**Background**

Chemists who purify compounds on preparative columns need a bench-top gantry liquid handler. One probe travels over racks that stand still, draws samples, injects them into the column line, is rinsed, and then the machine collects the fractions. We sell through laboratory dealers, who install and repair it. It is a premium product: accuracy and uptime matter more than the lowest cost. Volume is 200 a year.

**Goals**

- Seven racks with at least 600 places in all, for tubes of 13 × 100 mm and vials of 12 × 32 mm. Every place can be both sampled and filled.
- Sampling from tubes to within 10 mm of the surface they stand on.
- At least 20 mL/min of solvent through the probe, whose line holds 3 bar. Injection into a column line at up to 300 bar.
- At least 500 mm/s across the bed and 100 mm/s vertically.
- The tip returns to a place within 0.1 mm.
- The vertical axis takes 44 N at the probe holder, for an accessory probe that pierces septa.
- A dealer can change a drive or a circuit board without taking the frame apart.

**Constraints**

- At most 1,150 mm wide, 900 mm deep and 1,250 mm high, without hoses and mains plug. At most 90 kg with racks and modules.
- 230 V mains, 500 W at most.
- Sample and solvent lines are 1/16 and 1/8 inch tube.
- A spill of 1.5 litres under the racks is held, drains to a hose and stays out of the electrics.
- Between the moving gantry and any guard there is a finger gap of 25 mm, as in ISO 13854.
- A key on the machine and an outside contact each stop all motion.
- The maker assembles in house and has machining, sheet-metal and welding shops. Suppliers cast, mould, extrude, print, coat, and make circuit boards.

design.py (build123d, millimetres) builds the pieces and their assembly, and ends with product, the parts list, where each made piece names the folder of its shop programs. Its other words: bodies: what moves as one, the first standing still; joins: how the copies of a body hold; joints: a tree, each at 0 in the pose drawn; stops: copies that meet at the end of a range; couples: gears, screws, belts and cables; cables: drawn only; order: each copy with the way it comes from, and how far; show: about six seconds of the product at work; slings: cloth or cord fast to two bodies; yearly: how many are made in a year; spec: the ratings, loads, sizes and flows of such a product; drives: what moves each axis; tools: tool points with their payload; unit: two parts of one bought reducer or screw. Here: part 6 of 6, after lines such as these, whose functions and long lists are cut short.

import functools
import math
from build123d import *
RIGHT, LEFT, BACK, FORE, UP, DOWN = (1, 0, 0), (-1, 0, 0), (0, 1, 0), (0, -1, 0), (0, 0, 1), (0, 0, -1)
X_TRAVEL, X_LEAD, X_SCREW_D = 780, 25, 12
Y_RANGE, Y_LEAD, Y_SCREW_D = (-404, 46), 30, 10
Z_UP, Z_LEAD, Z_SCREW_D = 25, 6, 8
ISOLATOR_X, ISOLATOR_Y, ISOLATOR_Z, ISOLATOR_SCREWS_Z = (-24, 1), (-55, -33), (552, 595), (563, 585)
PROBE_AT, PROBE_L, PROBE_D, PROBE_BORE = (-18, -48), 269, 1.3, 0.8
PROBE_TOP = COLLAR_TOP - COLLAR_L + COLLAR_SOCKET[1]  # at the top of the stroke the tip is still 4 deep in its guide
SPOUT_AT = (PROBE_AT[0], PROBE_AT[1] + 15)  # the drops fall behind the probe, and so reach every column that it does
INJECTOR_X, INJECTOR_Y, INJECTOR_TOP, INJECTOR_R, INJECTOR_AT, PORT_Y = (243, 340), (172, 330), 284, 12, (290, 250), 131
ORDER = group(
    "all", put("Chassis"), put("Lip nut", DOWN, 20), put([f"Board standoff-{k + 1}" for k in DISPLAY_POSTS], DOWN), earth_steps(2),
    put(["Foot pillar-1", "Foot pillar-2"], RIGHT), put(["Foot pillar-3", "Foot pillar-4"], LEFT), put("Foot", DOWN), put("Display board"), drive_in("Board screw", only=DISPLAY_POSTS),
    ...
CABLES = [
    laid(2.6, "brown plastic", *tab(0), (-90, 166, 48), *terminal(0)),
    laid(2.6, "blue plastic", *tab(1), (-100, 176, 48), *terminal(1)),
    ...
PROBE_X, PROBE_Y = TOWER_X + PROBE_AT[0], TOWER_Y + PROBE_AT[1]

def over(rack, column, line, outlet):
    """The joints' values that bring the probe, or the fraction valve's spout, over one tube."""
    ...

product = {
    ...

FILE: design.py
    "couples": [
        {"follows": "x screw", "drive": "x", "ratio": -360 / X_LEAD, "between": ["X ball screw-1", "X ball nut-1"], "unit": True},
        {"follows": "x rotor", "drive": "x screw", "between": ["X motor pulley-1", "X screw pulley-1"], "belt": "X belt-1"},
        {"follows": "y screw", "drive": "y", "ratio": -360 / Y_LEAD, "between": ["Y ball screw-1", "Y ball nut-1"], "unit": True},
        {"follows": "y rotor", "drive": "y screw", "between": ["Y motor pulley-1", "Y screw pulley-1"], "belt": "Y belt-1"},
        {"follows": "z screw", "drive": "z", "ratio": -360 / Z_LEAD, "between": ["Z lead screw-1", "Z lead nut-1"], "unit": True},
    ],
    # Rated: a quarter to a third of the holding torque at full speed, through belt and screw; peak: up to half of it, where the driver limits the current.
    "drives": [
        {"joint": "x", "by": ["X motor-1", "X rotor-1"], "rated": 50, "peak": 85, "speed": 600},
        {"joint": "y", "by": ["Small motor-1", "Small rotor-1"], "rated": 24, "peak": 37, "speed": 600},
        {"joint": "z", "by": ["Small motor-2", "Small rotor-2"], "rated": 53, "peak": 95, "speed": 125},
    ],
    "tools": [{"on": "Probe-1", "at": [PROBE_X, PROBE_Y, PROBE_TOP - PROBE_L], "payload_kg": 0.5}],
    "slings": [["Cable chain-1", "frame", "tower"]],
    "cables": CABLES,
    "order": ORDER,

    "show": [
        {"move": over(5, 1, 3, PROBE_AT), "seconds": 0.7}, {"move": {"z": -100}, "seconds": 0.8}, {"move": {"z": 10}, "seconds": 0.9},
        {"move": {"x": INJECTOR_AT[0] - PROBE_X, "y": PORT_Y - PROBE_Y}, "seconds": 0.7}, {"move": {"z": -32}, "seconds": 0.4}, {"move": {"z": 10}, "seconds": 0.4},
        {"move": {"x": 0, "y": 0}, "seconds": 0.3}, {"move": {"z": -40}, "seconds": 0.4}, {"move": {"z": 10}, "seconds": 0.4},
        {"move": over(0, 0, 1, SPOUT_AT), "seconds": 1.2}, {"move": over(0, 1, 1, SPOUT_AT), "seconds": 0.3}, {"move": over(0, 2, 1, SPOUT_AT), "seconds": 0.3},
    ],
    "spec": {
        "grams": 84420,
        "volts": 230, "watts": 500,
        "loads": [{"on": "Probe holder-1", "newtons": 44, "way": UP}],  # a piercing probe through a septum
        "flows": [{"of": "water", "bar": 3, "in": [PROBE_X, PROBE_Y, ISOLATOR_Z[1] + 13], "out": [PROBE_X, PROBE_Y, PROBE_TOP - PROBE_L + 1], "bore": 0.7}],
    },
}
